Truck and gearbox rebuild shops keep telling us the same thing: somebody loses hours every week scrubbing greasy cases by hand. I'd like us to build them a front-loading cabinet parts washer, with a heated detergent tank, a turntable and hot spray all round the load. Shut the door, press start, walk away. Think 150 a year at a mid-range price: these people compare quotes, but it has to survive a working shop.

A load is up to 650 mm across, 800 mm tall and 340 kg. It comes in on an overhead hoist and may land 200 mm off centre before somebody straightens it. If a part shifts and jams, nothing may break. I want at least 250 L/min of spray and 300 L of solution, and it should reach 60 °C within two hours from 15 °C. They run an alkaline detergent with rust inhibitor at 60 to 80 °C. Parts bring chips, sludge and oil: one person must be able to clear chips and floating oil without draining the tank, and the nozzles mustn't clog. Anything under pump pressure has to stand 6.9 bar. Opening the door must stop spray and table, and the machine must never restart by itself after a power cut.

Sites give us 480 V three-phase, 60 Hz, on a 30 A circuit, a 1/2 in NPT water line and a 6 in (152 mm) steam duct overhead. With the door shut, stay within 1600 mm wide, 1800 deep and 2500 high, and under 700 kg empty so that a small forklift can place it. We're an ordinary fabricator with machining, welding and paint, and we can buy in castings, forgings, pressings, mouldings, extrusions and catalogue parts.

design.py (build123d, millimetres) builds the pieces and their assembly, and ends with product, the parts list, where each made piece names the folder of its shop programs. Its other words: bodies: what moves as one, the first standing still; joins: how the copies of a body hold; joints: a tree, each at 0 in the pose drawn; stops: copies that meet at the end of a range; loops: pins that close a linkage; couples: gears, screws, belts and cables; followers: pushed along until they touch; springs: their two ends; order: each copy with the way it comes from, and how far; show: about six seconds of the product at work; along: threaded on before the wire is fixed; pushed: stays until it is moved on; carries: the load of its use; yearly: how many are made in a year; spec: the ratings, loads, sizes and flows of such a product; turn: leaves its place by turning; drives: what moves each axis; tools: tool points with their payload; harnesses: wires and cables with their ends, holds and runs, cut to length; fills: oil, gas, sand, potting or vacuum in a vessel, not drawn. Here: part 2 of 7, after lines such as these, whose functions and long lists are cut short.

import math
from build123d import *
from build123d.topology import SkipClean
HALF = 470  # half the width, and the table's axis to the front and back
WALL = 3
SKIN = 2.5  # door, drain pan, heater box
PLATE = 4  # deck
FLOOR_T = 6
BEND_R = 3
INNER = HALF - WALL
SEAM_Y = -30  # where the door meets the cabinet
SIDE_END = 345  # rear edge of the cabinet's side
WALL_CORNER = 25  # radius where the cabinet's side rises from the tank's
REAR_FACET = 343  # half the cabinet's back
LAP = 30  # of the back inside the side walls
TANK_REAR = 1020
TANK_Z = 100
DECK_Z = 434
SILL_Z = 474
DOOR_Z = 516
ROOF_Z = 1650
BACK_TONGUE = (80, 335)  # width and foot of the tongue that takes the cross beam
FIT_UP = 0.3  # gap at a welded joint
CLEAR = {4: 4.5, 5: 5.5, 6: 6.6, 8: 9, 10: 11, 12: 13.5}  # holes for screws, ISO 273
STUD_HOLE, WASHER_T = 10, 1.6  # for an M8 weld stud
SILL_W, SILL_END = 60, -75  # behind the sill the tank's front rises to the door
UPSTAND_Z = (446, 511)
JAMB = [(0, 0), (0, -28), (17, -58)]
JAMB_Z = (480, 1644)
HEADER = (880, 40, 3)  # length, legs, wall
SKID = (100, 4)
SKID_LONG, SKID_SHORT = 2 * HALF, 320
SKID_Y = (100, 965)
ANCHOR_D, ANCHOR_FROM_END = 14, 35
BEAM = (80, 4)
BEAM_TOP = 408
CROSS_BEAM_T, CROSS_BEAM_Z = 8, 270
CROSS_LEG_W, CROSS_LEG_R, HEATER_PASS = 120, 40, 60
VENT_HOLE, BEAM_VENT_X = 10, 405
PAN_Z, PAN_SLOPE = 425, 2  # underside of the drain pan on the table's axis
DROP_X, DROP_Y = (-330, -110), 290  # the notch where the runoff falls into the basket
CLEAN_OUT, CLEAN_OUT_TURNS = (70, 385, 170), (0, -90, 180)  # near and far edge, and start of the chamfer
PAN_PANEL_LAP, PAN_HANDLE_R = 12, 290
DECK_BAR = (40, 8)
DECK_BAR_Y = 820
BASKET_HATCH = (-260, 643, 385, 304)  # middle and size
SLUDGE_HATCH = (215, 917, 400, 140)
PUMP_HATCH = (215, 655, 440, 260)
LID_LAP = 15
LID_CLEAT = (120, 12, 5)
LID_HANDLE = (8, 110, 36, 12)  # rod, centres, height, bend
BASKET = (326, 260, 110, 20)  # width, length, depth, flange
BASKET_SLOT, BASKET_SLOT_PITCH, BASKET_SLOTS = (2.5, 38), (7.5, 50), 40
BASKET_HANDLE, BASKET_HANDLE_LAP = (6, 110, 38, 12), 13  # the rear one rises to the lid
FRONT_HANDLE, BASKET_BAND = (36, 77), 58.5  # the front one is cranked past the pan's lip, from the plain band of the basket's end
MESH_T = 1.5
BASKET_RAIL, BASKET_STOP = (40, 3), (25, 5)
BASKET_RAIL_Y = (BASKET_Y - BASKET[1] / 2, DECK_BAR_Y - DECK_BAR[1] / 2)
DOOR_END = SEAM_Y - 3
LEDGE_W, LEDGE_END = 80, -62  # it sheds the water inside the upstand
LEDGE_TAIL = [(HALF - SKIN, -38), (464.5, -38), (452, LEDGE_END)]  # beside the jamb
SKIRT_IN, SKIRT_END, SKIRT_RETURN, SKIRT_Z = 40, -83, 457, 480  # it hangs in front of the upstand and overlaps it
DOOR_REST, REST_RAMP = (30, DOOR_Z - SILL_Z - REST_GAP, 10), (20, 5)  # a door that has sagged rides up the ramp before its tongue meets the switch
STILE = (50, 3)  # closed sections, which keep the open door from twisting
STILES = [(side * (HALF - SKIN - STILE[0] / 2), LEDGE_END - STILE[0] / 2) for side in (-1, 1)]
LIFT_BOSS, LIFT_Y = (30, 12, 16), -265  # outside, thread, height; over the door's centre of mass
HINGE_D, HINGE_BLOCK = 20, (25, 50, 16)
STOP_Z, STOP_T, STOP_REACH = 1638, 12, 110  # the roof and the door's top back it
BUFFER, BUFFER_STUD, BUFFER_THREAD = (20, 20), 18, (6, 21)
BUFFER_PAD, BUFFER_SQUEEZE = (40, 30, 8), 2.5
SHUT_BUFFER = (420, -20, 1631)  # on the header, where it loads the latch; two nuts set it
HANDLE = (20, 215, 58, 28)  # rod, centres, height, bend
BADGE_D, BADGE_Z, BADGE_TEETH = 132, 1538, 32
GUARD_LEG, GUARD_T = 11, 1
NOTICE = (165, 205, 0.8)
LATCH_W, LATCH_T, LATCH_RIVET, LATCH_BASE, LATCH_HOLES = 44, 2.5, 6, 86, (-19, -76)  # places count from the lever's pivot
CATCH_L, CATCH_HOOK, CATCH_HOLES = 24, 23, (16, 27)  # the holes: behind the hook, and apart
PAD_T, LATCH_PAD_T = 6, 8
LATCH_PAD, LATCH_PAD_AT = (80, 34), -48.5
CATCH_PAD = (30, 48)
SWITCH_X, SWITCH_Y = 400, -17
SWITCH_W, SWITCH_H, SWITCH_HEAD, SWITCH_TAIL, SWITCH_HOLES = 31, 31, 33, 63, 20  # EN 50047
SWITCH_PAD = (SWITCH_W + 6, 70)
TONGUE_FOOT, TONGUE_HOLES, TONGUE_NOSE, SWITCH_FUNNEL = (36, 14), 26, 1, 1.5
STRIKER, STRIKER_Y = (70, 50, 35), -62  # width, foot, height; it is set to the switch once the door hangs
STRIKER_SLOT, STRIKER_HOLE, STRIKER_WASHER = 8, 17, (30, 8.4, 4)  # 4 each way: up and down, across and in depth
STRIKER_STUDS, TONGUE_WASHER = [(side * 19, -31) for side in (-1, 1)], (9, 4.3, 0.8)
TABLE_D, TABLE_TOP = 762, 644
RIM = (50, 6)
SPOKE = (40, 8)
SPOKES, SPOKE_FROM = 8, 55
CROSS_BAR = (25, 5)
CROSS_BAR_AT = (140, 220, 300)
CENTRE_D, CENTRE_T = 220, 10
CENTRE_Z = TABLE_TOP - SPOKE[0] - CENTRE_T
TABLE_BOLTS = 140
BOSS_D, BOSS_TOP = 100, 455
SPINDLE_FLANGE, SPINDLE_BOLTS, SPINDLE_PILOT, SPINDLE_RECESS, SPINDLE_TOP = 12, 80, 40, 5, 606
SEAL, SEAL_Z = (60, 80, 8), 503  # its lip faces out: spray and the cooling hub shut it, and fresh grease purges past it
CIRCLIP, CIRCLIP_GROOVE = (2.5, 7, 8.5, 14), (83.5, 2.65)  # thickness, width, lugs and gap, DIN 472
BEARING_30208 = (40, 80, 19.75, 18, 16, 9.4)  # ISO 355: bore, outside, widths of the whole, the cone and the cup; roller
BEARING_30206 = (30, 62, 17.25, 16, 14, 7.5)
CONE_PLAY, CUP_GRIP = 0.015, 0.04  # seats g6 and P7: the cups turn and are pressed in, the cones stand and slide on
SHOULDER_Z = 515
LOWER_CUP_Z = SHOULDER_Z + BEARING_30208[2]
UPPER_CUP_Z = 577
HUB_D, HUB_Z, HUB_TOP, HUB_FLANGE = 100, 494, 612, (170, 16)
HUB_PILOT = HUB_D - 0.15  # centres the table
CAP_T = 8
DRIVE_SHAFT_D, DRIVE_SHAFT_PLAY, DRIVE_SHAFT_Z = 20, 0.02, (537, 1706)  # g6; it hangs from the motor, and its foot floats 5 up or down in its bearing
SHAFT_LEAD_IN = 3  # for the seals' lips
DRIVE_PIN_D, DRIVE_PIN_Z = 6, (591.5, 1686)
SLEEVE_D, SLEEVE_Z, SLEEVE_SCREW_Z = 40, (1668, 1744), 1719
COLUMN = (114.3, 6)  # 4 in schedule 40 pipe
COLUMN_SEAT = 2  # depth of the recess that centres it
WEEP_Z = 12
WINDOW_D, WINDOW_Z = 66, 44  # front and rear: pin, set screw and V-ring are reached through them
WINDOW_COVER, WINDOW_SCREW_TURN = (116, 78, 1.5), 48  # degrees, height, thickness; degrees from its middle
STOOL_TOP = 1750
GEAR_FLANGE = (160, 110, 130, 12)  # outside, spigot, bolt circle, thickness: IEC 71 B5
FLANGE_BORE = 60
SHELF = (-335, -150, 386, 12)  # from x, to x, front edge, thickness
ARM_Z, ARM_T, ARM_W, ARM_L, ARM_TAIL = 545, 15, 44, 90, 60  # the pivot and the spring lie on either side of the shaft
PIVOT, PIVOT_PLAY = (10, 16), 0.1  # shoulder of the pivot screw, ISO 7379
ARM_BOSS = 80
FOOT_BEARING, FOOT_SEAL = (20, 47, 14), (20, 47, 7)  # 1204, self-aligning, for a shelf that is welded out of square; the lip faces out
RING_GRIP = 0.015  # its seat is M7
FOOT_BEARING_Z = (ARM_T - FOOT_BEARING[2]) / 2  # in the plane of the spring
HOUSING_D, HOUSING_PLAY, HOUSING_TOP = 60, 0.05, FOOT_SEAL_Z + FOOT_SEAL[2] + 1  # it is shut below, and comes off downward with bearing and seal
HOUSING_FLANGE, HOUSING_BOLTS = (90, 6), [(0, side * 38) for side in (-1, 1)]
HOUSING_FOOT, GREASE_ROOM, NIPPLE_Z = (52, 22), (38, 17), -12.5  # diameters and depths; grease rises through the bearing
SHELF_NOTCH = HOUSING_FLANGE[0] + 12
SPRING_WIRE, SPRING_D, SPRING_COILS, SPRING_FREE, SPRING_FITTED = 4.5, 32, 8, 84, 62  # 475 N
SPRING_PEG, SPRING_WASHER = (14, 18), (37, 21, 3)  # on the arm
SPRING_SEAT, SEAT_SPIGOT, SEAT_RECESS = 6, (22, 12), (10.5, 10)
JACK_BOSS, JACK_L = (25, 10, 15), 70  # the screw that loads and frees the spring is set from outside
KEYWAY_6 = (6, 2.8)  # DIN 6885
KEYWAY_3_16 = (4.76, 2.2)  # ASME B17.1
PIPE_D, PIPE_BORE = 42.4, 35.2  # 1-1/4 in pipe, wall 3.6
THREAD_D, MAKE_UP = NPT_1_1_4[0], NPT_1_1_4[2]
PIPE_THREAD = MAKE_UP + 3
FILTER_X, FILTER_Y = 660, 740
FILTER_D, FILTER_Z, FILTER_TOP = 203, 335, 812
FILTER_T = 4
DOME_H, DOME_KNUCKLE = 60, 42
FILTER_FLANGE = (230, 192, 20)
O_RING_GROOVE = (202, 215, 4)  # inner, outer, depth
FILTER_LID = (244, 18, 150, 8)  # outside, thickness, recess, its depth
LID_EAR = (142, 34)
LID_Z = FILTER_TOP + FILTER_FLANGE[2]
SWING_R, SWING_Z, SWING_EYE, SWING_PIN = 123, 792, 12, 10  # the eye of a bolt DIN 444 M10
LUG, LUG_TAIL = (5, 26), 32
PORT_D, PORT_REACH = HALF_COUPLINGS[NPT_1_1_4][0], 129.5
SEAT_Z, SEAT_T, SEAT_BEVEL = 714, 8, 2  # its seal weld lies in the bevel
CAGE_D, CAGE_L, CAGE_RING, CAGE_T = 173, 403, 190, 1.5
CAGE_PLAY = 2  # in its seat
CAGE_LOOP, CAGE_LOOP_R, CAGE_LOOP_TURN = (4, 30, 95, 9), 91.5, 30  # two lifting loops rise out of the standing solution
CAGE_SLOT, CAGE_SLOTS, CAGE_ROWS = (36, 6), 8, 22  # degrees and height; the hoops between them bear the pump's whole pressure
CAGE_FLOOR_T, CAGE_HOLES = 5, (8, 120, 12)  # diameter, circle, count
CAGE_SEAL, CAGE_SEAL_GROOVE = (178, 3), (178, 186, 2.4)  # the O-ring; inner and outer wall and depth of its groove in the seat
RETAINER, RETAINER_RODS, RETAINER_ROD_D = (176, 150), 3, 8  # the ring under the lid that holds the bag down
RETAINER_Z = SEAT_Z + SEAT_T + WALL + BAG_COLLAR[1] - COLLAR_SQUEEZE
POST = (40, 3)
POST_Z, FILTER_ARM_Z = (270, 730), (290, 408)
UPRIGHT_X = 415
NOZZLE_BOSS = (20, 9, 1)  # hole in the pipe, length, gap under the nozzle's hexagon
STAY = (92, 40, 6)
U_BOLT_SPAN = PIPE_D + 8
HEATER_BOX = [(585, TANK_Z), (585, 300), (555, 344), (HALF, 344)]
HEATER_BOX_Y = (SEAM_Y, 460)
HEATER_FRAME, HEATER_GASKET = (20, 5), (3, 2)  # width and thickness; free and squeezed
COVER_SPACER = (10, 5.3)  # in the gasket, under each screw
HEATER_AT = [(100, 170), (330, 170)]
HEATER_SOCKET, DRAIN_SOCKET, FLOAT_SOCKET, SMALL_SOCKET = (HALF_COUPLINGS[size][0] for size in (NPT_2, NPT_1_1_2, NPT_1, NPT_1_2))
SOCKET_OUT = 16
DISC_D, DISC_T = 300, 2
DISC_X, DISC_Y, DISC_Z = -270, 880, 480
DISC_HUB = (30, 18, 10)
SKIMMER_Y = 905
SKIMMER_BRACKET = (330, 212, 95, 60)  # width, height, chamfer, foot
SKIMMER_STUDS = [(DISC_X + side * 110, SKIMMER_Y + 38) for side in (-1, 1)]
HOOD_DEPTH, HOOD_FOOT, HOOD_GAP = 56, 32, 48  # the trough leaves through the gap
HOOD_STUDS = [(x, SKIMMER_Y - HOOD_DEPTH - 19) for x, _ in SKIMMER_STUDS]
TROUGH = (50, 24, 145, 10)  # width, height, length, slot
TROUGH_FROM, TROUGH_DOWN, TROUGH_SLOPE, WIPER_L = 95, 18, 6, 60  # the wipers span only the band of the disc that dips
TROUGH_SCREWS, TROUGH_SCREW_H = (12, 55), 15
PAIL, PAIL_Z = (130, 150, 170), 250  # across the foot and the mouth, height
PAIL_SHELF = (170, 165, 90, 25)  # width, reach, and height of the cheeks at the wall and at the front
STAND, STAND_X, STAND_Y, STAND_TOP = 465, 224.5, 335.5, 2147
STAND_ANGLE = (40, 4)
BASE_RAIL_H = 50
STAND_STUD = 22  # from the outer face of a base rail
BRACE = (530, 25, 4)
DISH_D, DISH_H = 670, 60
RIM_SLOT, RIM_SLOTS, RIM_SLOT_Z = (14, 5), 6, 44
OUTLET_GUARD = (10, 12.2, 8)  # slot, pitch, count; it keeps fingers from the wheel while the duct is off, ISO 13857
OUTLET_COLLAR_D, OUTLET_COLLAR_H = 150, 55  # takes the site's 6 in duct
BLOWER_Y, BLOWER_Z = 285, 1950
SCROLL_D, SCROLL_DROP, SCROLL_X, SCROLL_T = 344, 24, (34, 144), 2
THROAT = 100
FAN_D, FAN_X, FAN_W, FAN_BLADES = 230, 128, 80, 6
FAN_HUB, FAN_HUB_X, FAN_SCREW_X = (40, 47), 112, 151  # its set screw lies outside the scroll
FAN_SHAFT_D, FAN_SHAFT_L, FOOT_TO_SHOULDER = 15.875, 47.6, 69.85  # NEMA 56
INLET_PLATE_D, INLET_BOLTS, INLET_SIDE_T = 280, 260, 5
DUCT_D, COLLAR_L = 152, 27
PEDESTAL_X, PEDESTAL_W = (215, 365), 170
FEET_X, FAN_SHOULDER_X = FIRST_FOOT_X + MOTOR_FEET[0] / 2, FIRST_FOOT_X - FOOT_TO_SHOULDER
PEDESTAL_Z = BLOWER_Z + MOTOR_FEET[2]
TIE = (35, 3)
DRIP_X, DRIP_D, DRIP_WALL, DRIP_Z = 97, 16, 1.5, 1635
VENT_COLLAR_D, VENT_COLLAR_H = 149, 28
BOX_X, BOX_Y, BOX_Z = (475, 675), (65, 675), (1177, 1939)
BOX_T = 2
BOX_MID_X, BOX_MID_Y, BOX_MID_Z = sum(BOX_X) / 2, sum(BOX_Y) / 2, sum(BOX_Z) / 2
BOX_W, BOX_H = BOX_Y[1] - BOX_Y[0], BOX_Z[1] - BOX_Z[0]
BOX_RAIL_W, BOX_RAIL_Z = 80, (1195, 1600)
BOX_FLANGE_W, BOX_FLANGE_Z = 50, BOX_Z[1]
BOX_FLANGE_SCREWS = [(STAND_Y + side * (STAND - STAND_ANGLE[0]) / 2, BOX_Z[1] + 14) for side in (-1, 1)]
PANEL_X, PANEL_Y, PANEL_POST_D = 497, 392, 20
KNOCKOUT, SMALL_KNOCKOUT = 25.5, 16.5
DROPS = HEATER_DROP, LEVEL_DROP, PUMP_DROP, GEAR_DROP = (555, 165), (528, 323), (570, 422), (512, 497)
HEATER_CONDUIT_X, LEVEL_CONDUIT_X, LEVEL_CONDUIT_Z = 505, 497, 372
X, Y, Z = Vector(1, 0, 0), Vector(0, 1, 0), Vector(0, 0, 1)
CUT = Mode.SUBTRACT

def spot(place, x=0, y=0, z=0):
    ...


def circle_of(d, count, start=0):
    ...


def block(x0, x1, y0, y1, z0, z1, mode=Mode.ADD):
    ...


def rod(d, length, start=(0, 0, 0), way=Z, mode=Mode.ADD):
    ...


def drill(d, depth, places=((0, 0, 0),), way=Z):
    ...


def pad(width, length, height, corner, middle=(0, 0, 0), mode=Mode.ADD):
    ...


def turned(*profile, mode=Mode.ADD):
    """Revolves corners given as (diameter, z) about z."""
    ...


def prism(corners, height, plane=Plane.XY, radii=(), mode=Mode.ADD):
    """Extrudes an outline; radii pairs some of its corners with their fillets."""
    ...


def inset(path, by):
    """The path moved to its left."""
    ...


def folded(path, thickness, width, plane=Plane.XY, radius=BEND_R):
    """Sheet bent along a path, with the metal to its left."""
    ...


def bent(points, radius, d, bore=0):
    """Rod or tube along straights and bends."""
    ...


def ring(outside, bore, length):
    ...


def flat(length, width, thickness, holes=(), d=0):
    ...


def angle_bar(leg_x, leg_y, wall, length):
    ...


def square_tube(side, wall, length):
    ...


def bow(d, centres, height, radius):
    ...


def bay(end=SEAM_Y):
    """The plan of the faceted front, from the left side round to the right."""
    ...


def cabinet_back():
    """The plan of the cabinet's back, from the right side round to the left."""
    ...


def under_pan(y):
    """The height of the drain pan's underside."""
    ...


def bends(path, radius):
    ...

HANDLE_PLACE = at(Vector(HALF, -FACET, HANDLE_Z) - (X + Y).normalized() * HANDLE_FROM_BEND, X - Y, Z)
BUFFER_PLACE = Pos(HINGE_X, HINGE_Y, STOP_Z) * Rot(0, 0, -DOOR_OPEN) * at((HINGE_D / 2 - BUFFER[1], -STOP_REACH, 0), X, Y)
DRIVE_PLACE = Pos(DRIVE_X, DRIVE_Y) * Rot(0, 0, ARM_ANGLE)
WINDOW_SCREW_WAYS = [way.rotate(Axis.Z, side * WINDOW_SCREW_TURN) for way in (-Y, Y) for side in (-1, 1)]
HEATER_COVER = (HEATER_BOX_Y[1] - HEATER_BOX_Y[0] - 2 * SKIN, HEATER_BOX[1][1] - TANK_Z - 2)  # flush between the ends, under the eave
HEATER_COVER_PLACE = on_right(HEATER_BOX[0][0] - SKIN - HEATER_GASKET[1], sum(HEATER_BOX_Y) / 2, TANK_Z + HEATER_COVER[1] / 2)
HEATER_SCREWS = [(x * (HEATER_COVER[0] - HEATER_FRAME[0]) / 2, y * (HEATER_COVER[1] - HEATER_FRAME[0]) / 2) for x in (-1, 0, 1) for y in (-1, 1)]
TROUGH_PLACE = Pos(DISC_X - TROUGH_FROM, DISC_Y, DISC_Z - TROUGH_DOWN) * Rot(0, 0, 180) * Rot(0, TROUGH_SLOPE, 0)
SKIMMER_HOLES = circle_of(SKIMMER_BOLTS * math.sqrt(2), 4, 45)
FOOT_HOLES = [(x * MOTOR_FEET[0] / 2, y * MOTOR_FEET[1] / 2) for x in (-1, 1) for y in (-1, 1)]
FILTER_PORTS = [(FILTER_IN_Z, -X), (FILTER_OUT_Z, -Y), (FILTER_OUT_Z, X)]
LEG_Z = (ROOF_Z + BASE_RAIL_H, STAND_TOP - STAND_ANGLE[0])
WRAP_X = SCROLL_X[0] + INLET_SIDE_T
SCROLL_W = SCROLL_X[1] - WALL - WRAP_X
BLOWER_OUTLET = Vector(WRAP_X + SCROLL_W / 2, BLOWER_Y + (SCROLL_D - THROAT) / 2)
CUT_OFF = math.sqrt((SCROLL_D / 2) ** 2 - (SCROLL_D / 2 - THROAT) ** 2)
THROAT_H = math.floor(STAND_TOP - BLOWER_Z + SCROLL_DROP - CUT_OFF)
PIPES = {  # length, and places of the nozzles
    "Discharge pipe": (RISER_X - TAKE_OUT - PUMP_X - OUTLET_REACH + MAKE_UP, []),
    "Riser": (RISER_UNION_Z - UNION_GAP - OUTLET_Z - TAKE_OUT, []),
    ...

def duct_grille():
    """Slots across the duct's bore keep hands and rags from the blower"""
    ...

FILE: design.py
def splash_strip(by, end, reach):
    """A plan that follows the front, and turns out to the side at each end."""
    return [(-reach, end), *inset(bay(end), by), (reach, end)]


def make_upstand():
    with BuildPart() as upstand:
        folded(splash_strip(SILL_W, SILL_END, INNER), WALL, UPSTAND_Z[1] - UPSTAND_Z[0])
    return upstand.part


def make_jamb():
    with BuildPart() as jamb:
        folded(JAMB, WALL, JAMB_Z[1] - JAMB_Z[0])
    return jamb.part


def make_header():
    length, leg, wall = HEADER
    with BuildPart() as header:
        add(angle_bar(leg, leg, wall, length))
        drill(CLEAR[6], wall, [(0, SHUT_BUFFER[2] - ROOF_Z + WALL + leg, -SHUT_BUFFER[0])], X)
    return header.part


def skid(length):
    with BuildPart() as piece:
        add(square_tube(*SKID, length))
        drill(ANCHOR_D, SKID[1], [(0, -SKID[0] / 2, side * (length / 2 - ANCHOR_FROM_END)) for side in (-1, 1)], Y)  # for floor anchors
    return piece.part


def make_skid():
    return skid(SKID_LONG)


def make_front_skid():
    return skid(SKID_SHORT)


def make_table_beam():
    with BuildPart() as beam:
        add(square_tube(*BEAM, 2 * INNER))
        drill(VENT_HOLE, BEAM[0], [(0, -BEAM[0] / 2, side * BEAM_VENT_X) for side in (-1, 1)], Y)  # vents and drains
    return beam.part


def make_cross_beam():
    """A plate on edge under the drain pan. It cradles the table beam and stands on the middle skid."""
    slot, relief, leg = (BEAM[0] + FIT_UP) / 2, BOSS_D / 2 + BEND_R, CROSS_LEG_W / 2
    seat, shoulder = BEAM_TOP - BEAM[0], BEAM_TOP - 2 * BEAM[1]
    haunches = [(SKID_Y[0] + side * leg, CROSS_BEAM_Z) for side in (-1, 1)]
    foot = [haunches[0], *((y, TANK_Z + FLOOR_T) for y, _ in haunches), haunches[1]]
    notch = [(relief, shoulder), (slot, shoulder), (slot, seat)]
    cradle = [(relief, under_pan(relief)), *notch, *((-y, z) for y, z in notch[::-1]), (-relief, under_pan(-relief))]
    outline = [(-INNER, BACK_TONGUE[1]), (-leg, CROSS_BEAM_Z), *foot, (INNER, BACK_TONGUE[1]), (INNER, under_pan(INNER)), *cradle, (-INNER, under_pan(-INNER))]
    with BuildPart() as beam:
        prism(outline, CROSS_BEAM_T, Plane.YZ.offset(-CROSS_BEAM_T / 2), [(corner, CROSS_LEG_R) for corner in haunches])
        drill(HEATER_PASS, CROSS_BEAM_T, [(-CROSS_BEAM_T / 2, *HEATER_AT[0])], X)  # the front heater passes through the leg
    return beam.part


def clean_out(lap, mode=Mode.ADD, turn=0):
    """An opening in one quarter of the drain pan, or the panel that laps over it"""
    near, far, corner = CLEAN_OUT[0] - lap, CLEAN_OUT[1] + lap, CLEAN_OUT[2] + lap / 2
    outline = [(near, near), (far, near), (far, corner), (corner, far), (near, far)]
    prism(outline, SKIN, Plane.XY.rotated((0, 0, turn)), [(point, 6) for point in outline], mode)


def make_drain_pan():
    stretch = 1 / math.cos(math.radians(PAN_SLOPE))
    front = inset(bay(SIDE_END - LAP - FIT_UP), WALL)
    rear = inset(cabinet_back(), WALL + FIT_UP)
    rear[0], rear[-1] = (rear[0][0], front[0][1]), (rear[-1][0], front[0][1])
    (left, right), wall = DROP_X, rear[2][1]
    drop = [(right, wall), (right, DROP_Y), (left, DROP_Y), (left, wall)]
    outline = [(x, y * stretch) for x, y in front + rear[:3] + drop + rear[3:]]
    with BuildPart() as pan:
        prism(outline, SKIN, radii=bends(outline[:len(front)], 2 * BEND_R))
        drill(BOSS_D + 2 * FIT_UP, SKIN)
        for turn in CLEAN_OUT_TURNS:
            clean_out(0, CUT, turn)
    return pan.part


def make_pan_panel():
    with BuildPart() as panel:
        clean_out(PAN_PANEL_LAP)
    return panel.part


def make_deck():
    tip, notch = SIDE_END + PLATE + 1, SIDE_END + WALL_CORNER
    right = [(REAR_FACET, HALF), (HALF + REAR_FACET - tip, tip), (INNER, tip), (INNER, notch), (HALF, notch), (HALF, TANK_REAR)]
    with BuildPart() as deck:
        prism(right + [(-x, y) for x, y in right[::-1]], PLATE)
        for x, y, width, length in (BASKET_HATCH, SLUDGE_HATCH, PUMP_HATCH):
            pad(width, length, PLATE, 6, (x, y, 0), CUT)
        pad(DISC_D, 14, PLATE, 6, (DISC_X, DISC_Y, 0), CUT)
    return deck.part


def make_deck_bar():
    return flat(2 * INNER, DECK_BAR[1], DECK_BAR[0])


def make_deck_rib():
    return flat(DECK_BAR[1], DECK_BAR_Y - DECK_BAR[1] / 2 - HALF, DECK_BAR[0])


def make_basket_rail():
    return angle_bar(BASKET_RAIL[0], *BASKET_RAIL, BASKET_RAIL_Y[1] - BASKET_RAIL_Y[0])


def make_basket_stop():
    return flat(2 * (INNER + BASKET_HATCH[0]), BASKET_STOP[1], BASKET_STOP[0])


def hatch_lid(hatch):
    with BuildPart() as lid:
        pad(hatch[2] + 2 * LID_LAP, hatch[3] + 2 * LID_LAP, WALL, 8)
    return lid.part


def make_basket_lid():
    return hatch_lid(BASKET_HATCH)


def make_sludge_lid():
    return hatch_lid(SLUDGE_HATCH)


def make_lid_cleat():
    return flat(LID_CLEAT[0], LID_CLEAT[2], LID_CLEAT[1])


def make_lid_handle():
    with BuildPart() as handle:
        bow(*LID_HANDLE)
    return handle.part


def make_panel_handle():
    return make_lid_handle()


def basket_section():
    half, depth, flange = BASKET[0] / 2, BASKET[2], BASKET[3]
    return [(-half - flange, -MESH_T), (-half, -MESH_T), (-half, -depth), (half, -depth), (half, -MESH_T), (half + flange, -MESH_T)]


def make_chip_basket():
    with BuildPart() as basket:
        folded(basket_section(), MESH_T, BASKET[1], Plane.XZ.offset(-BASKET[1] / 2), MESH_T)
        with BuildSketch(Plane.XY.offset(-BASKET[2])):
            with GridLocations(*BASKET_SLOT_PITCH, BASKET_SLOTS, BASKET[1] // BASKET_SLOT_PITCH[1]):
                Rectangle(*BASKET_SLOT)
        extrude(amount=MESH_T, mode=CUT)
    return basket.part


def make_basket_end():
    outline = inset(basket_section(), MESH_T)[1:5]
    with BuildPart() as end:
        prism(outline, MESH_T, Plane.XZ.offset(-MESH_T / 2), bends(outline, MESH_T))
        with BuildSketch(Plane.XZ):
            with Locations((0, -BASKET_BAND)):
                with GridLocations(*BASKET_SLOT_PITCH, BASKET_SLOTS, BASKET[2] // BASKET_SLOT_PITCH[1]):
                    Rectangle(*BASKET_SLOT)
        extrude(amount=MESH_T, both=True, mode=CUT)
    return end.part


def make_basket_handle():
    with BuildPart() as handle:
        bow(*BASKET_HANDLE)
    return handle.part


def front_handle_path():
    half, (reach, rise) = BASKET_HANDLE[1] / 2, FRONT_HANDLE
    leg = [(0, 0), (reach, 0), (reach, rise)]
    return [(-half, y, z) for y, z in leg] + [(half, y, z) for y, z in leg[::-1]]


def make_front_handle():
    with BuildPart() as handle:
        bent(front_handle_path(), BASKET_HANDLE[3], BASKET_HANDLE[0])
    return handle.part


def make_heater_box_end():
    roof = inset(HEATER_BOX[1:], SKIN)
    with BuildPart() as end:
        prism([(HALF, TANK_Z), HEATER_BOX[0], (HEATER_BOX[0][0], roof[0][1]), *roof], SKIN, Plane.XZ, bends(roof, BEND_R))
    return end.part


def make_heater_box_top():
    with BuildPart() as top:
        folded(HEATER_BOX[1:], SKIN, HEATER_BOX_Y[1] - HEATER_BOX_Y[0], Plane.XZ.offset(-HEATER_BOX_Y[1]))
        drill(KNOCKOUT, SKIN, [(HEATER_CONDUIT_X, HEATER_DROP[1], HEATER_BOX[2][1])], -Z)
    return top.part


def make_heater_box_floor():
    with BuildPart() as floor:
        block(HALF, HEATER_COVER_PLACE.position.X - HEATER_FRAME[1], -HEATER_COVER[0] / 2, HEATER_COVER[0] / 2, 0, SKIN)
        drill(4, SKIN, [(HALF + SOCKET_OUT, 0)])  # a weeping heater plug shows here
    return floor.part


def heater_box_rim(thickness, hole, lap=0):
    """A frame round the opening; it reaches up under the eave by lap."""
    (length, height), width = HEATER_COVER, HEATER_FRAME[0]
    with BuildPart() as rim:
        block(-length / 2, length / 2, -height / 2, height / 2 + lap, 0, thickness)
        pad(length - 2 * width, height - 2 * width, thickness, 6, mode=CUT)
        drill(hole, thickness, HEATER_SCREWS)
    return rim.part


def make_heater_box_frame():
    return heater_box_rim(HEATER_FRAME[1], 5, 4)


def make_cover_gasket():
    return heater_box_rim(HEATER_GASKET[0], COVER_SPACER[0])


def make_heater_cover():
    return flat(HEATER_COVER[0] - 1.5, HEATER_COVER[1], SKIN, HEATER_SCREWS, CLEAR[5])


# Door


def make_door_shell():
    with BuildPart() as shell:
        folded(bay(DOOR_END), SKIN, ROOF_Z - SKIN - DOOR_Z, Plane.XY.offset(DOOR_Z))
        drill(CLEAR[8], 2 * SKIN, [spot(HANDLE_PLACE, side * HANDLE[1] / 2) for side in (-1, 1)], Y - X)
    return shell.part


def make_door_top():
    with BuildPart() as top:
        prism(bay(DOOR_END), SKIN, radii=bends(bay(), BEND_R + SKIN))
        drill(CLEAR[LIFT_BOSS[1]], SKIN, [(0, LIFT_Y)])
    return top.part


def make_door_ledge():
    outer = inset(bay(), SKIN)
    outline = [*outer[1:-1], *LEDGE_TAIL, *inset(bay(LEDGE_END), LEDGE_W)[::-1], *((-x, y) for x, y in LEDGE_TAIL[::-1])]
    with BuildPart() as ledge:
        prism(outline, SKIN, radii=bends(outer, BEND_R))
        drill(VENT_HOLE, SKIN, STILES)  # the stiles vent and drain
    return ledge.part


def make_door_skirt():
    with BuildPart() as skirt:
        folded(splash_strip(SKIRT_IN, SKIRT_END - SKIN, SKIRT_RETURN), SKIN, DOOR_Z - SKIRT_Z)
    return skirt.part


def make_door_stile():
    return square_tube(*STILE, ROOF_Z - DOOR_Z - 2 * SKIN)


def make_buffer_pad():
    return flat(*BUFFER_PAD)


def make_lifting_boss():
    return ring(*LIFT_BOSS)


def make_door_handle():
    with BuildPart() as handle:
        bow(*HANDLE)
        drill(8, 18, [(side * HANDLE[1] / 2, 0) for side in (-1, 1)])
    return handle.part


def make_door_rest():
    length, height, thickness = DOOR_REST
    with BuildPart() as rest:
        prism([(-length, 0), (0, 0), (0, height), (REST_RAMP[0] - length, height), (-length, height - REST_RAMP[1])], thickness, Plane.YZ.offset(-thickness))
    return rest.part


def make_door_stop():
    near, far = (spot(BUFFER_PLACE, side * 20) for side in (1, -1))
    outline = [(-HALF, far.Y + 70), (far.X, far.Y + 15), (far.X, far.Y), (near.X, near.Y), (-HALF, near.Y)]
    with BuildPart() as stop:
        prism(outline, STOP_T, Plane.XY.offset(STOP_Z - STOP_T / 2), bends(outline, 8))
        drill(*BUFFER_THREAD, [BUFFER_PLACE.position], -BUFFER_PLACE.z_axis.direction)
    return stop.part


def make_hinge_block():
    return flat(*HINGE_BLOCK)


def make_latch_pad():
    return flat(*LATCH_PAD, LATCH_PAD_T, [(x - LATCH_PAD_AT, 0) for x in LATCH_HOLES], 6)


def make_catch_pad():
    return flat(*CATCH_PAD, LATCH_PAD_T, [(0, side * CATCH_HOLES[1] / 2) for side in (-1, 1)], 6)


def make_switch_pad():
    return flat(*SWITCH_PAD, PAD_T, [(side * SWITCH_HOLES / 2, SWITCH_Y - SEAM_Y - SWITCH_PAD[1] / 2) for side in (-1, 1)], 4)


def make_striker():
    width, foot, height = STRIKER
    with BuildPart() as striker:
        folded([(-foot, 0), (0, 0), (0, height)], WALL, width, Plane.YZ.offset(-width / 2))
        drill(STRIKER_HOLE, WALL, STRIKER_STUDS)
        with BuildSketch(Plane.XZ):
            with Locations(*[(side * TONGUE_HOLES / 2, PAD_T + SWITCH_H / 2) for side in (-1, 1)]):
                SlotCenterToCenter(STRIKER_SLOT, CLEAR[4], rotation=90)
        extrude(amount=WALL, mode=CUT)
    return striker.part


def make_badge():
    tips, roots = circle_of(BADGE_D, BADGE_TEETH), circle_of(BADGE_D - 10, BADGE_TEETH, 180 / BADGE_TEETH)
    with BuildPart() as badge:
        prism([corner for tooth in zip(tips, roots) for corner in tooth], NOTICE[2])
    return badge.part


def make_notice_plate():
    with BuildPart() as plate:
        pad(*NOTICE, 4)
    return plate.part


def corner_guard(length):
    slant = GUARD_LEG / math.sqrt(2)
    with BuildPart() as guard:
        folded([(slant, slant), (0, 0), (-GUARD_LEG, 0)], GUARD_T, length, radius=BEND_R + SKIN)
    return guard.part


def make_door_corner_guard():
    return corner_guard(ROOF_Z - DOOR_Z)


def make_tank_corner_guard():
    return corner_guard(SILL_Z - TANK_Z)


# Turntable


def make_spindle_boss():
    with BuildPart() as boss:
        rod(BOSS_D, BOSS_TOP - BEAM_TOP, way=-Z)
        drill(SPINDLE_PILOT, SPINDLE_RECESS, way=-Z)
        chamfer(boss.edges().group_by(Axis.Z)[-1], 0.5)
        drill(8, 18, circle_of(SPINDLE_BOLTS, 4, 45), -Z)
    return boss.part


def make_spindle():
    flange, lower, upper = BOSS_TOP + SPINDLE_FLANGE, BEARING_30208[0] - CONE_PLAY, BEARING_30206[0] - CONE_PLAY
    pilot = SPINDLE_PILOT - 0.05
    with BuildPart() as spindle:
        turned((0, BOSS_TOP - 4), (pilot - 2, BOSS_TOP - 4), (pilot, BOSS_TOP - 3), (pilot, BOSS_TOP), (BOSS_D, BOSS_TOP), (BOSS_D, flange),
               (SEAL[0], flange), (SEAL[0], SHOULDER_Z - 5), (SEAL[0] - 3, SHOULDER_Z - 2), (lower + 10, SHOULDER_Z - 2), (lower + 10, SHOULDER_Z),
               (lower, SHOULDER_Z), (lower, SHOULDER_Z + 20), (upper, UPPER_CUP_Z - 4), (upper, SPINDLE_TOP - 1.5), (upper - 3, SPINDLE_TOP), (0, SPINDLE_TOP))
        drill(CLEAR[8], SPINDLE_FLANGE, [(x, y, BOSS_TOP) for x, y in circle_of(SPINDLE_BOLTS, 4, 45)])
    return spindle.part


def make_table_hub():
    lower, upper, under = BEARING_30208[1] - CUP_GRIP, BEARING_30206[1] - CUP_GRIP, CENTRE_Z - HUB_FLANGE[1]
    groove, flank = CIRCLIP_GROOVE[0], SEAL_Z - CIRCLIP_GROOVE[1]
    with BuildPart() as hub:
        turned((lower + 1, HUB_Z), (HUB_D, HUB_Z), (HUB_D, under), (HUB_FLANGE[0], under), (HUB_FLANGE[0], CENTRE_Z), (HUB_PILOT, CENTRE_Z), (HUB_PILOT, HUB_TOP - 3),
               (HUB_D - 4, HUB_TOP), (upper + 1, HUB_TOP), (upper, HUB_TOP - 1), (upper, UPPER_CUP_Z), (upper - 7, UPPER_CUP_Z), (upper - 7, LOWER_CUP_Z + 20),
               (lower - 9, LOWER_CUP_Z + 6), (lower - 9, LOWER_CUP_Z), (lower, LOWER_CUP_Z), (lower, SEAL_Z), (groove, SEAL_Z), (groove, flank), (lower, flank), (lower, HUB_Z + 1))
        drill(10, HUB_FLANGE[1], [(x, y, under) for x, y in circle_of(TABLE_BOLTS, 4, 180 / SPOKES)])
    return hub.part


def make_hub_cap():
    seat = BEARING_30206[1] + 0.02
    with BuildPart() as cap:
        turned((6, 0), (seat - 8, 0), (seat - 8, -8), (seat - 1, -8), (seat, -7), (seat, 0), (seat + 10, 0), (seat + 10, CAP_T - 2), (seat + 6, CAP_T), (6, CAP_T))
    return cap.part


def make_table_centre():
    with BuildPart() as centre:
        add(ring(CENTRE_D, HUB_D, CENTRE_T))
        drill(CLEAR[10], CENTRE_T, circle_of(TABLE_BOLTS, 4, 180 / SPOKES))
    return centre.part


def make_table_rim():
    return ring(TABLE_D, TABLE_D - 2 * RIM[1], RIM[0])


def make_spoke():
    with BuildPart() as spoke:
        block(0, TABLE_D / 2 - RIM[1] - SPOKE_FROM - 0.1, -SPOKE[1] / 2, SPOKE[1] / 2, -SPOKE[0], 0)
    return spoke.part


def cross_bar(reach):
    """A flat bar on edge, mitred between two spokes."""
    half_angle, half = math.pi / SPOKES, CROSS_BAR[1] / 2
    near, far = ((reach + side * half) * math.tan(half_angle) - SPOKE[1] / 2 / math.cos(half_angle) for side in (-1, 1))
    with BuildPart() as bar:
        prism([(-half, -near), (half, -far), (half, far), (-half, near)], CROSS_BAR[0], Plane.XY.offset(-CROSS_BAR[0]))
    return bar.part


def make_inner_bar():
    return cross_bar(CROSS_BAR_AT[0])


def make_middle_bar():
    return cross_bar(CROSS_BAR_AT[1])


def make_outer_bar():
    return cross_bar(CROSS_BAR_AT[2])


# Table drive: the gear motor on the roof turns a rubber wheel, which a sprung arm presses on the table's rim


def make_drive_stool():
    with BuildPart() as stool:
        add(ring(COLUMN[0], COLUMN[0] - 2 * COLUMN[1], STOOL_TOP - GEAR_FLANGE[3] + COLUMN_SEAT - ROOF_Z))
        drill(VENT_HOLE, COLUMN[0], [(0, 0, WEEP_Z)], -X)  # steam that passes the V-ring leaves here
        drill(WINDOW_D, 2 * COLUMN[0], [(0, -COLUMN[0], WINDOW_Z)], Y)
        for way in WINDOW_SCREW_WAYS:
            drill(5, COLUMN[0], [(0, 0, WINDOW_Z)], way)
    return stool.part


def make_stool_cover():
    span, height, thickness = WINDOW_COVER
    with BuildPart() as cover:
        with BuildSketch(Plane.XZ):
            with Locations(((COLUMN[0] + thickness) / 2, 0)):
                Rectangle(thickness, height)
        revolve(axis=Axis.Z, revolution_arc=span)
        for side in (-1, 1):
            drill(CLEAR[5], COLUMN[0], way=X.rotate(Axis.Z, span / 2 + side * WINDOW_SCREW_TURN))
    return cover.part


def make_stool_flange():
    """It has the recess and tapped holes of an IEC B5 face on z = 0."""
    (outside, spigot, circle, thickness), seat = GEAR_FLANGE, COLUMN[0] + FIT_UP
    with BuildPart() as flange:
        turned((FLANGE_BORE, COLUMN_SEAT - thickness), (seat, COLUMN_SEAT - thickness), (seat, -thickness), (outside - 1, -thickness), (outside, 0.5 - thickness),
               (outside, -0.5), (outside - 1, 0), (spigot + 1, 0), (spigot, -0.5), (spigot, -4.5), (FLANGE_BORE, -4.5))
        drill(8, thickness, circle_of(circle, 4, 45), -Z)
    return flange.part


def make_drive_sleeve():
    length = SLEEVE_Z[1] - SLEEVE_Z[0]
    with BuildPart() as sleeve:
        add(ring(SLEEVE_D, DRIVE_SHAFT_D, length))
        chamfer(sleeve.edges().filter_by(GeomType.CIRCLE), 0.5)
        block(0, DRIVE_SHAFT_D / 2 + KEYWAY_6[1], -KEYWAY_6[0] / 2, KEYWAY_6[0] / 2, 0, length, CUT)
        drill(DRIVE_PIN_D, SLEEVE_D, [(0, -SLEEVE_D / 2, DRIVE_PIN_Z[1] - SLEEVE_Z[0])], Y)
        drill(8, SLEEVE_D / 2, [(0, 0, SLEEVE_SCREW_Z - SLEEVE_Z[0])], -Y)
    return sleeve.part


def make_drive_shaft():
    d, length = DRIVE_SHAFT_D - DRIVE_SHAFT_PLAY, DRIVE_SHAFT_Z[1] - DRIVE_SHAFT_Z[0]
    with BuildPart() as shaft:
        turned((0, 0), (d - 2, 0), (d, SHAFT_LEAD_IN), (d, length - 1), (d - 2, length), (0, length))
        drill(DRIVE_PIN_D, DRIVE_SHAFT_D, [(0, -DRIVE_SHAFT_D / 2, z - DRIVE_SHAFT_Z[0]) for z in DRIVE_PIN_Z], Y)
    return shaft.part


def make_drive_shelf():
    pivot = spot(DRIVE_PLACE, y=-ARM_L)
    with BuildPart() as shelf:
        block(*SHELF[:3], INNER, -SHELF[3], 0)
        drill(8, SHELF[3], [pivot], -Z)
        drill(SHELF_NOTCH, SHELF[3], [DRIVE_PLACE.position], -Z)
    return shelf.part


def make_drive_arm():
    width, length = SPRING_PEG
    with BuildPart() as arm:
        pad(ARM_W, ARM_L + ARM_TAIL + ARM_W, ARM_T, 4, (0, (ARM_TAIL - ARM_L) / 2, 0))
        pad(2 * length, width, ARM_T, 4, (ARM_W / 2, ARM_TAIL, 0))
        rod(ARM_BOSS, ARM_T)
        drill(HOUSING_D, ARM_T)
        drill(6, ARM_T, HOUSING_BOLTS)
        drill(PIVOT[0] + PIVOT_PLAY, ARM_T, [(0, -ARM_L)])
    return arm.part


def make_foot_housing():
    (flange, thickness), (foot, depth), (room, floor), seat, spigot = HOUSING_FLANGE, HOUSING_FOOT, GREASE_ROOM, FOOT_BEARING[1] - RING_GRIP, HOUSING_D - HOUSING_PLAY
    with BuildPart() as housing:
        turned((0, -depth), (foot - 2, -depth), (foot, 1 - depth), (foot, -thickness), (flange, -thickness), (flange, 0), (spigot, 0), (spigot, HOUSING_TOP - 2),
               (spigot - 4, HOUSING_TOP), (seat + 1, HOUSING_TOP), (seat, HOUSING_TOP - 1), (seat, FOOT_BEARING_Z), (room, FOOT_BEARING_Z), (room, -floor), (0, -floor))
        drill(CLEAR[6], thickness, HOUSING_BOLTS, -Z)
        drill(6, foot, [(0, 0, NIPPLE_Z)], -X)
    return housing.part


def make_drive_spring():
    return ring(SPRING_D, SPRING_D - 2 * SPRING_WIRE, SPRING_FITTED)


def make_spring_seat():
    (spigot, length), (recess, depth) = SEAT_SPIGOT, SEAT_RECESS
    with BuildPart() as seat:
        turned((0, -length), (spigot - 3, -length), (spigot, 1.5 - length), (spigot, 0), (SPRING_D, 0), (SPRING_D, SPRING_SEAT), (0, SPRING_SEAT))
        drill(recess, depth, [(0, 0, SPRING_SEAT)], -Z)
    return seat.part


def make_jack_boss():
    return ring(*JACK_BOSS)


# Pipes: 1-1/4 in, with an NPT taper thread at both ends


def pipe(name):
    length, bosses = PIPES[name]
    end = [(PIPE_BORE, 0), (THREAD_D - 2, 0), (THREAD_D, 1), (THREAD_D, PIPE_THREAD), (PIPE_D, PIPE_THREAD + 1)]
    with BuildPart() as piece:
        turned(*end, *[(d, length - z) for d, z in end[::-1]])
        if bosses:
            drill(NOZZLE_BOSS[0], PIPE_D, [(0, 0, z) for z in bosses], X)
    return piece.part


def make_discharge_pipe():
    return pipe("Discharge pipe")


def make_riser():
    return pipe("Riser")


def make_upper_riser():
    return pipe("Upper riser")


def make_close_nipple():
    return pipe("Close nipple")


def make_outlet_nipple():
    return pipe("Outlet nipple")


def make_feed_pipe():
    return pipe("Feed pipe")


def make_lower_upright():
    return pipe("Lower upright")


def make_upper_upright():
    return pipe("Upper upright")


def make_spray_arm():
    return pipe("Spray arm")


def make_manifold_stay():
    return flat(*STAY, [(UPRIGHT_X - INNER + STAY[0] / 2 + side * U_BOLT_SPAN / 2, 0) for side in (-1, 1)], CLEAR[8])

# Bag filter


def make_filter_shell():
    with BuildPart() as shell:
        add(ring(FILTER_D, FILTER_D - 2 * FILTER_T, FILTER_TOP - FILTER_Z))
        for z, way in FILTER_PORTS:
            drill(PORT_D + FIT_UP, FILTER_D, [(0, 0, z - FILTER_Z)], way)
    return shell.part


def dome_line(inside):
    """A dished head from its middle to its rim: a crown, then a knuckle."""
    knuckle = Vector(FILTER_D / 2 - DOME_KNUCKLE, 0)
    apart = (knuckle.X ** 2 + (DOME_H - DOME_KNUCKLE) ** 2) / (2 * (DOME_H - DOME_KNUCKLE))
    meet = knuckle + (knuckle - Vector(0, apart + DOME_KNUCKLE - DOME_H)) * ((DOME_KNUCKLE - inside) / apart)
    with BuildLine(mode=Mode.PRIVATE) as line:
        RadiusArc((0, inside - DOME_H), meet, inside - apart - DOME_KNUCKLE)
        RadiusArc(meet, (FILTER_D / 2 - inside, 0), inside - DOME_KNUCKLE)
    return line.wire()


def make_filter_dome():
    outer, inner = dome_line(0), dome_line(WALL)
    with BuildPart() as dome:
        with BuildSketch(Plane.XZ):
            with BuildLine():
                add([outer, inner])
                for end in (0, 1):
                    Line(outer @ end, inner @ end)
            make_face()
        revolve(axis=Axis.Z)
        drill(SMALL_SOCKET + FIT_UP, DOME_H, way=-Z)
    return dome.part


def make_filter_flange():
    outside, bore, height = FILTER_FLANGE
    inner, outer, floor = *O_RING_GROOVE[:2], height - O_RING_GROOVE[2]
    with BuildPart() as flange:
        turned((bore, 0), (outside, 0), (outside, height), (outer, height), (outer, floor), (inner, floor), (inner, height), (bore, height))
    return flange.part


def make_filter_lid():
    outside, thickness, recess, depth = FILTER_LID
    with BuildPart() as lid:
        with BuildSketch() as outline:
            Circle(outside / 2)
            for turn in (45, 135):
                RectangleRounded(2 * LID_EAR[0], LID_EAR[1], 8, rotation=turn)
            fillet([corner for corner in outline.vertices() if abs(Vector(corner).length - outside / 2) < 0.01 and abs(corner.Y) > 1], 12)
            with PolarLocations(SWING_R + 15, 4, 45):
                SlotCenterToCenter(30, 12, mode=CUT)
        extrude(amount=thickness)
        turned((0, thickness - depth), (recess - 2 * depth, thickness - depth), (recess, thickness), (0, thickness), mode=CUT)
    return lid.part


def make_filter_lug():
    """It bears under the flange, and its tail runs down the shell along +y."""
    root, rim, top = FILTER_D / 2 - SWING_R - 0.1, FILTER_FLANGE[0] / 2 - SWING_R, SWING_Z - FILTER_TOP
    with BuildPart() as lug:
        with BuildSketch():
            Circle(LUG[1] / 2)
            Polygon((root, top), (rim, top), (root + LUG[0], LUG_TAIL), (root, LUG_TAIL), align=None)
            make_hull()
            Circle(SWING_PIN / 2, mode=CUT)
        extrude(amount=LUG[0] / 2, both=True)
    return lug.part


def make_bag_retainer():
    return ring(*RETAINER, WALL)


def make_retainer_rod():
    with BuildPart() as piece:
        rod(RETAINER_ROD_D, LID_Z - RETAINER_Z - WALL)
    return piece.part


def make_cage_seat():
    outside, bore, (inner, outer, depth) = FILTER_D - 2 * FILTER_T - FIT_UP, CAGE_D + CAGE_PLAY, CAGE_SEAL_GROOVE
    with BuildPart() as seat:
        turned((bore, 0), (outside, 0), (outside, SEAT_T - SEAT_BEVEL), (outside - 2 * SEAT_BEVEL, SEAT_T),
               (outer, SEAT_T), (outer, SEAT_T - depth), (inner, SEAT_T - depth), (inner, SEAT_T), (bore, SEAT_T))
    return seat.part


def make_cage_loop():
    with BuildPart() as loop:
        bow(*CAGE_LOOP)
    return loop.part


def make_cage_ring():
    return ring(CAGE_RING, CAGE_D - 2 * CAGE_T, WALL)


def make_cage_wall():
    (span, height), pitch = CAGE_SLOT, CAGE_L / CAGE_ROWS
    sector = [circle_of(d, 1, side * span / 2)[0] for d, side in ((CAGE_D / 2, -1), (1.2 * CAGE_D, -1), (1.2 * CAGE_D, 1), (CAGE_D / 2, 1))]
    with BuildPart() as row:
        add(ring(CAGE_D, CAGE_D - 2 * CAGE_T, pitch))
        with BuildSketch(Plane.XY.offset(pitch / 2)):
            with PolarLocations(0, CAGE_SLOTS, 180 / CAGE_SLOTS):
                Polygon(*sector, align=None)
        extrude(amount=height / 2, both=True, mode=CUT)
    with BuildPart() as wall, SkipClean():
        with Locations(*[(0, 0, k * pitch) for k in range(CAGE_ROWS)]):
            add(row.part)
    return wall.part


def make_cage_floor():
    with BuildPart() as floor:
        rod(CAGE_D, CAGE_FLOOR_T)
        drill(CAGE_HOLES[0], CAGE_FLOOR_T, circle_of(*CAGE_HOLES[1:]))
    return floor.part


def make_filter_post():
    return square_tube(*POST, POST_Z[1] - POST_Z[0])


def make_filter_arm():
    return square_tube(*POST, FILTER_X - POST[0] / 2 - HALF)


# Oil skimmer


def make_skimmer_disc():
    return ring(DISC_D, DISC_HUB[2] + 2, DISC_T)


def make_skimmer_hub():
    with BuildPart() as hub:
        add(ring(DISC_HUB[0], DISC_HUB[2], DISC_HUB[1]))
        drill(8, DISC_HUB[0], [(0, 0, DISC_HUB[1] / 2 + 1)], X)
    return hub.part


def hood_line(left_foot=0):
    """Over the disc, from the deck on the right round to the left."""
    half, height, corner = SKIMMER_BRACKET[0] / 2, *SKIMMER_BRACKET[1:3]
    return [(half, 0), (half, height - corner), (half - corner, height), (corner - half, height), (-half, height - corner), (-half, left_foot)]


def skimmer_cheek(thickness, foot):
    """A plate beside the disc, with its foot toward +y."""
    width, height = SKIMMER_BRACKET[:2]
    folded([(0, height), (0, 0), (foot, 0)], thickness, width, Plane.YZ.offset(-width / 2), thickness)
    prism(hood_line(), foot, Plane.XZ.offset(-foot), mode=Mode.INTERSECT)


def make_skimmer_bracket():
    origin = Vector(DISC_X, SKIMMER_Y, DECK_Z)
    axis = Z * (DISC_Z - DECK_Z)
    with BuildPart() as bracket:
        skimmer_cheek(WALL, SKIMMER_BRACKET[3])
        drill(14, WALL, [axis], Y)
        drill(CLEAR[5], WALL, [axis + Vector(x, 0, z) for x, z in SKIMMER_HOLES], Y)
        drill(CLEAR[5], WALL, [spot(TROUGH_PLACE, x, -TROUGH[0] / 2, TROUGH_SCREW_H) - origin for x in TROUGH_SCREWS], Y)
        drill(STUD_HOLE, WALL, [(x - DISC_X, y - SKIMMER_Y) for x, y in SKIMMER_STUDS])
    return bracket.part


def make_hood_side():
    with BuildPart() as side:
        skimmer_cheek(MESH_T, HOOD_FOOT)
        drill(STUD_HOLE, MESH_T, [(x - DISC_X, SKIMMER_Y - HOOD_DEPTH - y) for x, y in HOOD_STUDS])
    return side.part


def make_hood_band():
    with BuildPart() as band:
        folded(hood_line(HOOD_GAP), MESH_T, HOOD_DEPTH - 1, Plane.XZ.offset(1 - HOOD_DEPTH), MESH_T)
    return band.part


def make_pail_shelf():
    width, reach, back, front = PAIL_SHELF
    with BuildPart() as shelf:
        folded([(-width / 2, back), (-width / 2, 0), (width / 2, 0), (width / 2, back)], SKIN, reach, Plane.YZ.offset(-reach))
        prism([(0, back), (-reach, back), (-reach, front)], width, Plane.XZ.offset(-width / 2), mode=CUT)
        drill(PAIL[0] - 8, SKIN, [(-reach / 2, 0)])  # takes the pail's foot ring
    return shelf.part


def make_skimmer_trough():
    width, height, length, slot = TROUGH
    with BuildPart() as trough:
        folded([(-width / 2, height), (-width / 2, 0), (width / 2, 0), (width / 2, height)], MESH_T, length, Plane.YZ, MESH_T)
        block(0, WIPER_L, -slot / 2, slot / 2, 0, MESH_T, CUT)
        drill(CLEAR[5], width, [(x, -width / 2, TROUGH_SCREW_H) for x in TROUGH_SCREWS], Y)  # the key passes the far side
    return trough.part


# Exhaust stand and blower


def stand_rail(height):
    """An angle along x, mitred at both ends, with its flat leg toward +y."""
    leg, wall = STAND_ANGLE
    prism([(-STAND / 2, 0), (STAND / 2, 0), (STAND / 2 - leg, leg), (leg - STAND / 2, leg)], height)
    block(-STAND / 2, STAND / 2, wall, leg, wall, height, CUT)


def make_base_rail():
    with BuildPart() as rail:
        stand_rail(BASE_RAIL_H)
        drill(STUD_HOLE, STAND_ANGLE[1], [(0, STAND_STUD)])
    return rail.part


def make_top_rail():
    with BuildPart() as rail:
        stand_rail(STAND_ANGLE[0])
    return rail.part


def make_stand_leg():
    return angle_bar(STAND_ANGLE[0], *STAND_ANGLE, LEG_Z[1] - LEG_Z[0])


def make_stand_brace():
    return flat(*BRACE)


def make_dish():
    slot, pitch, count = OUTLET_GUARD
    with BuildPart() as dish:
        rod(DISH_D - 2 * SCROLL_T, WALL)
        with BuildSketch():
            with Locations(BLOWER_OUTLET - Vector(STAND_X, STAND_Y)):
                with GridLocations(1, pitch, 1, count):
                    RectangleRounded(SCROLL_W, slot, 2)
        extrude(amount=WALL, mode=CUT)
    return dish.part


def make_dish_rim():
    with BuildPart() as rim:
        add(ring(DISH_D, DISH_D - 2 * SCROLL_T, DISH_H))
        with BuildSketch(*[Plane((0, 0, RIM_SLOT_Z), Z, way) for way in circle_of(2, RIM_SLOTS, 180 / RIM_SLOTS)]):
            SlotOverall(*RIM_SLOT)
        extrude(amount=DISH_D, mode=CUT)
    return rim.part


def make_outlet_collar():
    return ring(OUTLET_COLLAR_D, OUTLET_COLLAR_D - 2 * SCROLL_T, OUTLET_COLLAR_H)


def scroll_side(thickness, hole):
    """Drawn about the wheel's axis, x toward the rear and y up; the outlet rises at the rear."""
    rod(SCROLL_D, thickness, (0, -SCROLL_DROP, 0))
    block(SCROLL_D / 2 - THROAT, SCROLL_D / 2, -SCROLL_DROP, STAND_TOP - BLOWER_Z, 0, thickness)
    drill(hole, thickness)


def make_scroll_motor_side():
    with BuildPart() as side:
        scroll_side(WALL, FAN_HUB[0] + 3)
    return side.part


def make_scroll_inlet_side():
    with BuildPart() as side:
        scroll_side(INLET_SIDE_T, FAN_D + 8)
        drill(5, INLET_SIDE_T, circle_of(INLET_BOLTS, 4, 45))
    return side.part


def make_scroll_wrap():
    radius = SCROLL_D / 2
    with BuildPart() as wrap:
        with BuildSketch():
            Circle(radius)
            Circle(radius - SCROLL_T, mode=CUT)
            Polygon((0, 0), (SCROLL_D, 0), (2 * (radius - THROAT), 2 * CUT_OFF), align=None, mode=CUT)
            with Locations((radius, 0)):
                Rectangle(SCROLL_T, STAND_TOP - BLOWER_Z + SCROLL_DROP, align=(Align.MAX, Align.MIN))
        extrude(amount=SCROLL_W)
        drill(DRIP_D + FIT_UP, SCROLL_D, [(0, 0, DRIP_X - WRAP_X)], -Y)
    return wrap.part


def make_scroll_throat():
    return flat(SCROLL_W, SCROLL_T, THROAT_H)


def make_drip_tube():
    return ring(DRIP_D, DRIP_D - 2 * DRIP_WALL, BLOWER_Z - SCROLL_DROP - SCROLL_D / 2 + SCROLL_T - DRIP_Z)


def make_inlet_plate():
    with BuildPart() as plate:
        rod(INLET_PLATE_D, WALL)
        extrude(duct_grille(), WALL, mode=CUT)
        drill(CLEAR[5], WALL, circle_of(INLET_BOLTS, 4, 45))
    return plate.part


def make_inlet_collar():
    return ring(DUCT_D, DUCT_D - 2 * SCROLL_T, COLLAR_L)


def make_roof_collar():
    return ring(VENT_COLLAR_D, VENT_COLLAR_D - 2 * WALL, VENT_COLLAR_H)


def make_pedestal():
    half, height, length = PEDESTAL_W / 2, STAND_TOP - PEDESTAL_Z, PEDESTAL_X[1] - PEDESTAL_X[0]
    with BuildPart() as pedestal:
        folded([(-half, height), (-half, 0), (half, 0), (half, height)], WALL, length, Plane.YZ.offset(-length / 2))
        drill(CLEAR[8], WALL, [(FEET_X - sum(PEDESTAL_X) / 2 + x, y) for x, y in FOOT_HOLES])
    return pedestal.part


def make_scroll_tie():
    return flat(PEDESTAL_X[0] - SCROLL_X[1], TIE[1], TIE[0])


def make_fan_disc():
    return ring(FAN_D, FAN_HUB[0] + FIT_UP, WALL)


def make_fan_ring():
    return ring(FAN_D, DUCT_D, SCROLL_T)  # it ties the blades' free edges


def make_fan_hub():
    with BuildPart() as hub:
        add(ring(FAN_HUB[0], FAN_SHAFT_D, FAN_HUB[1]))
        chamfer(hub.edges().filter_by(GeomType.CIRCLE), 0.5)
        block(0, FAN_SHAFT_D / 2 + KEYWAY_3_16[1], -KEYWAY_3_16[0] / 2, KEYWAY_3_16[0] / 2, 0, FAN_HUB[1], CUT)
        drill(8, FAN_HUB[0], [(0, 0, FAN_SCREW_X - FAN_HUB_X)], -X)
    return hub.part


def make_fan_blade():
    root, tip = FAN_HUB[0] / 2 + 15, FAN_D / 2
    with BuildPart() as blade:
        prism([(root, 0), (root, -FAN_W / 2), (DUCT_D / 2, -FAN_W), (tip - 1, -FAN_W), (tip - 1, 0)], SCROLL_T, Plane.XZ.offset(-SCROLL_T / 2))
    return blade.part


# Control box


def box_plan():
    return [(BOX_X[1] - BOX_T, BOX_Y[1]), (BOX_X[0], BOX_Y[1]), (BOX_X[0], BOX_Y[0]), (BOX_X[1] - BOX_T, BOX_Y[0])]


def make_box_rail():
    return flat(BOX_W, BOX_RAIL_W, BOX_X[0] - HALF)


def make_box_flange():
    return flat(BOX_W, BOX_FLANGE_W, BOX_X[0] - HALF, [(y - BOX_MID_Y, z - BOX_FLANGE_Z) for y, z in BOX_FLANGE_SCREWS], STUD_HOLE)


def make_flange_post():
    return ring(PANEL_POST_D, 8, HALF - STAND_X - STAND / 2)
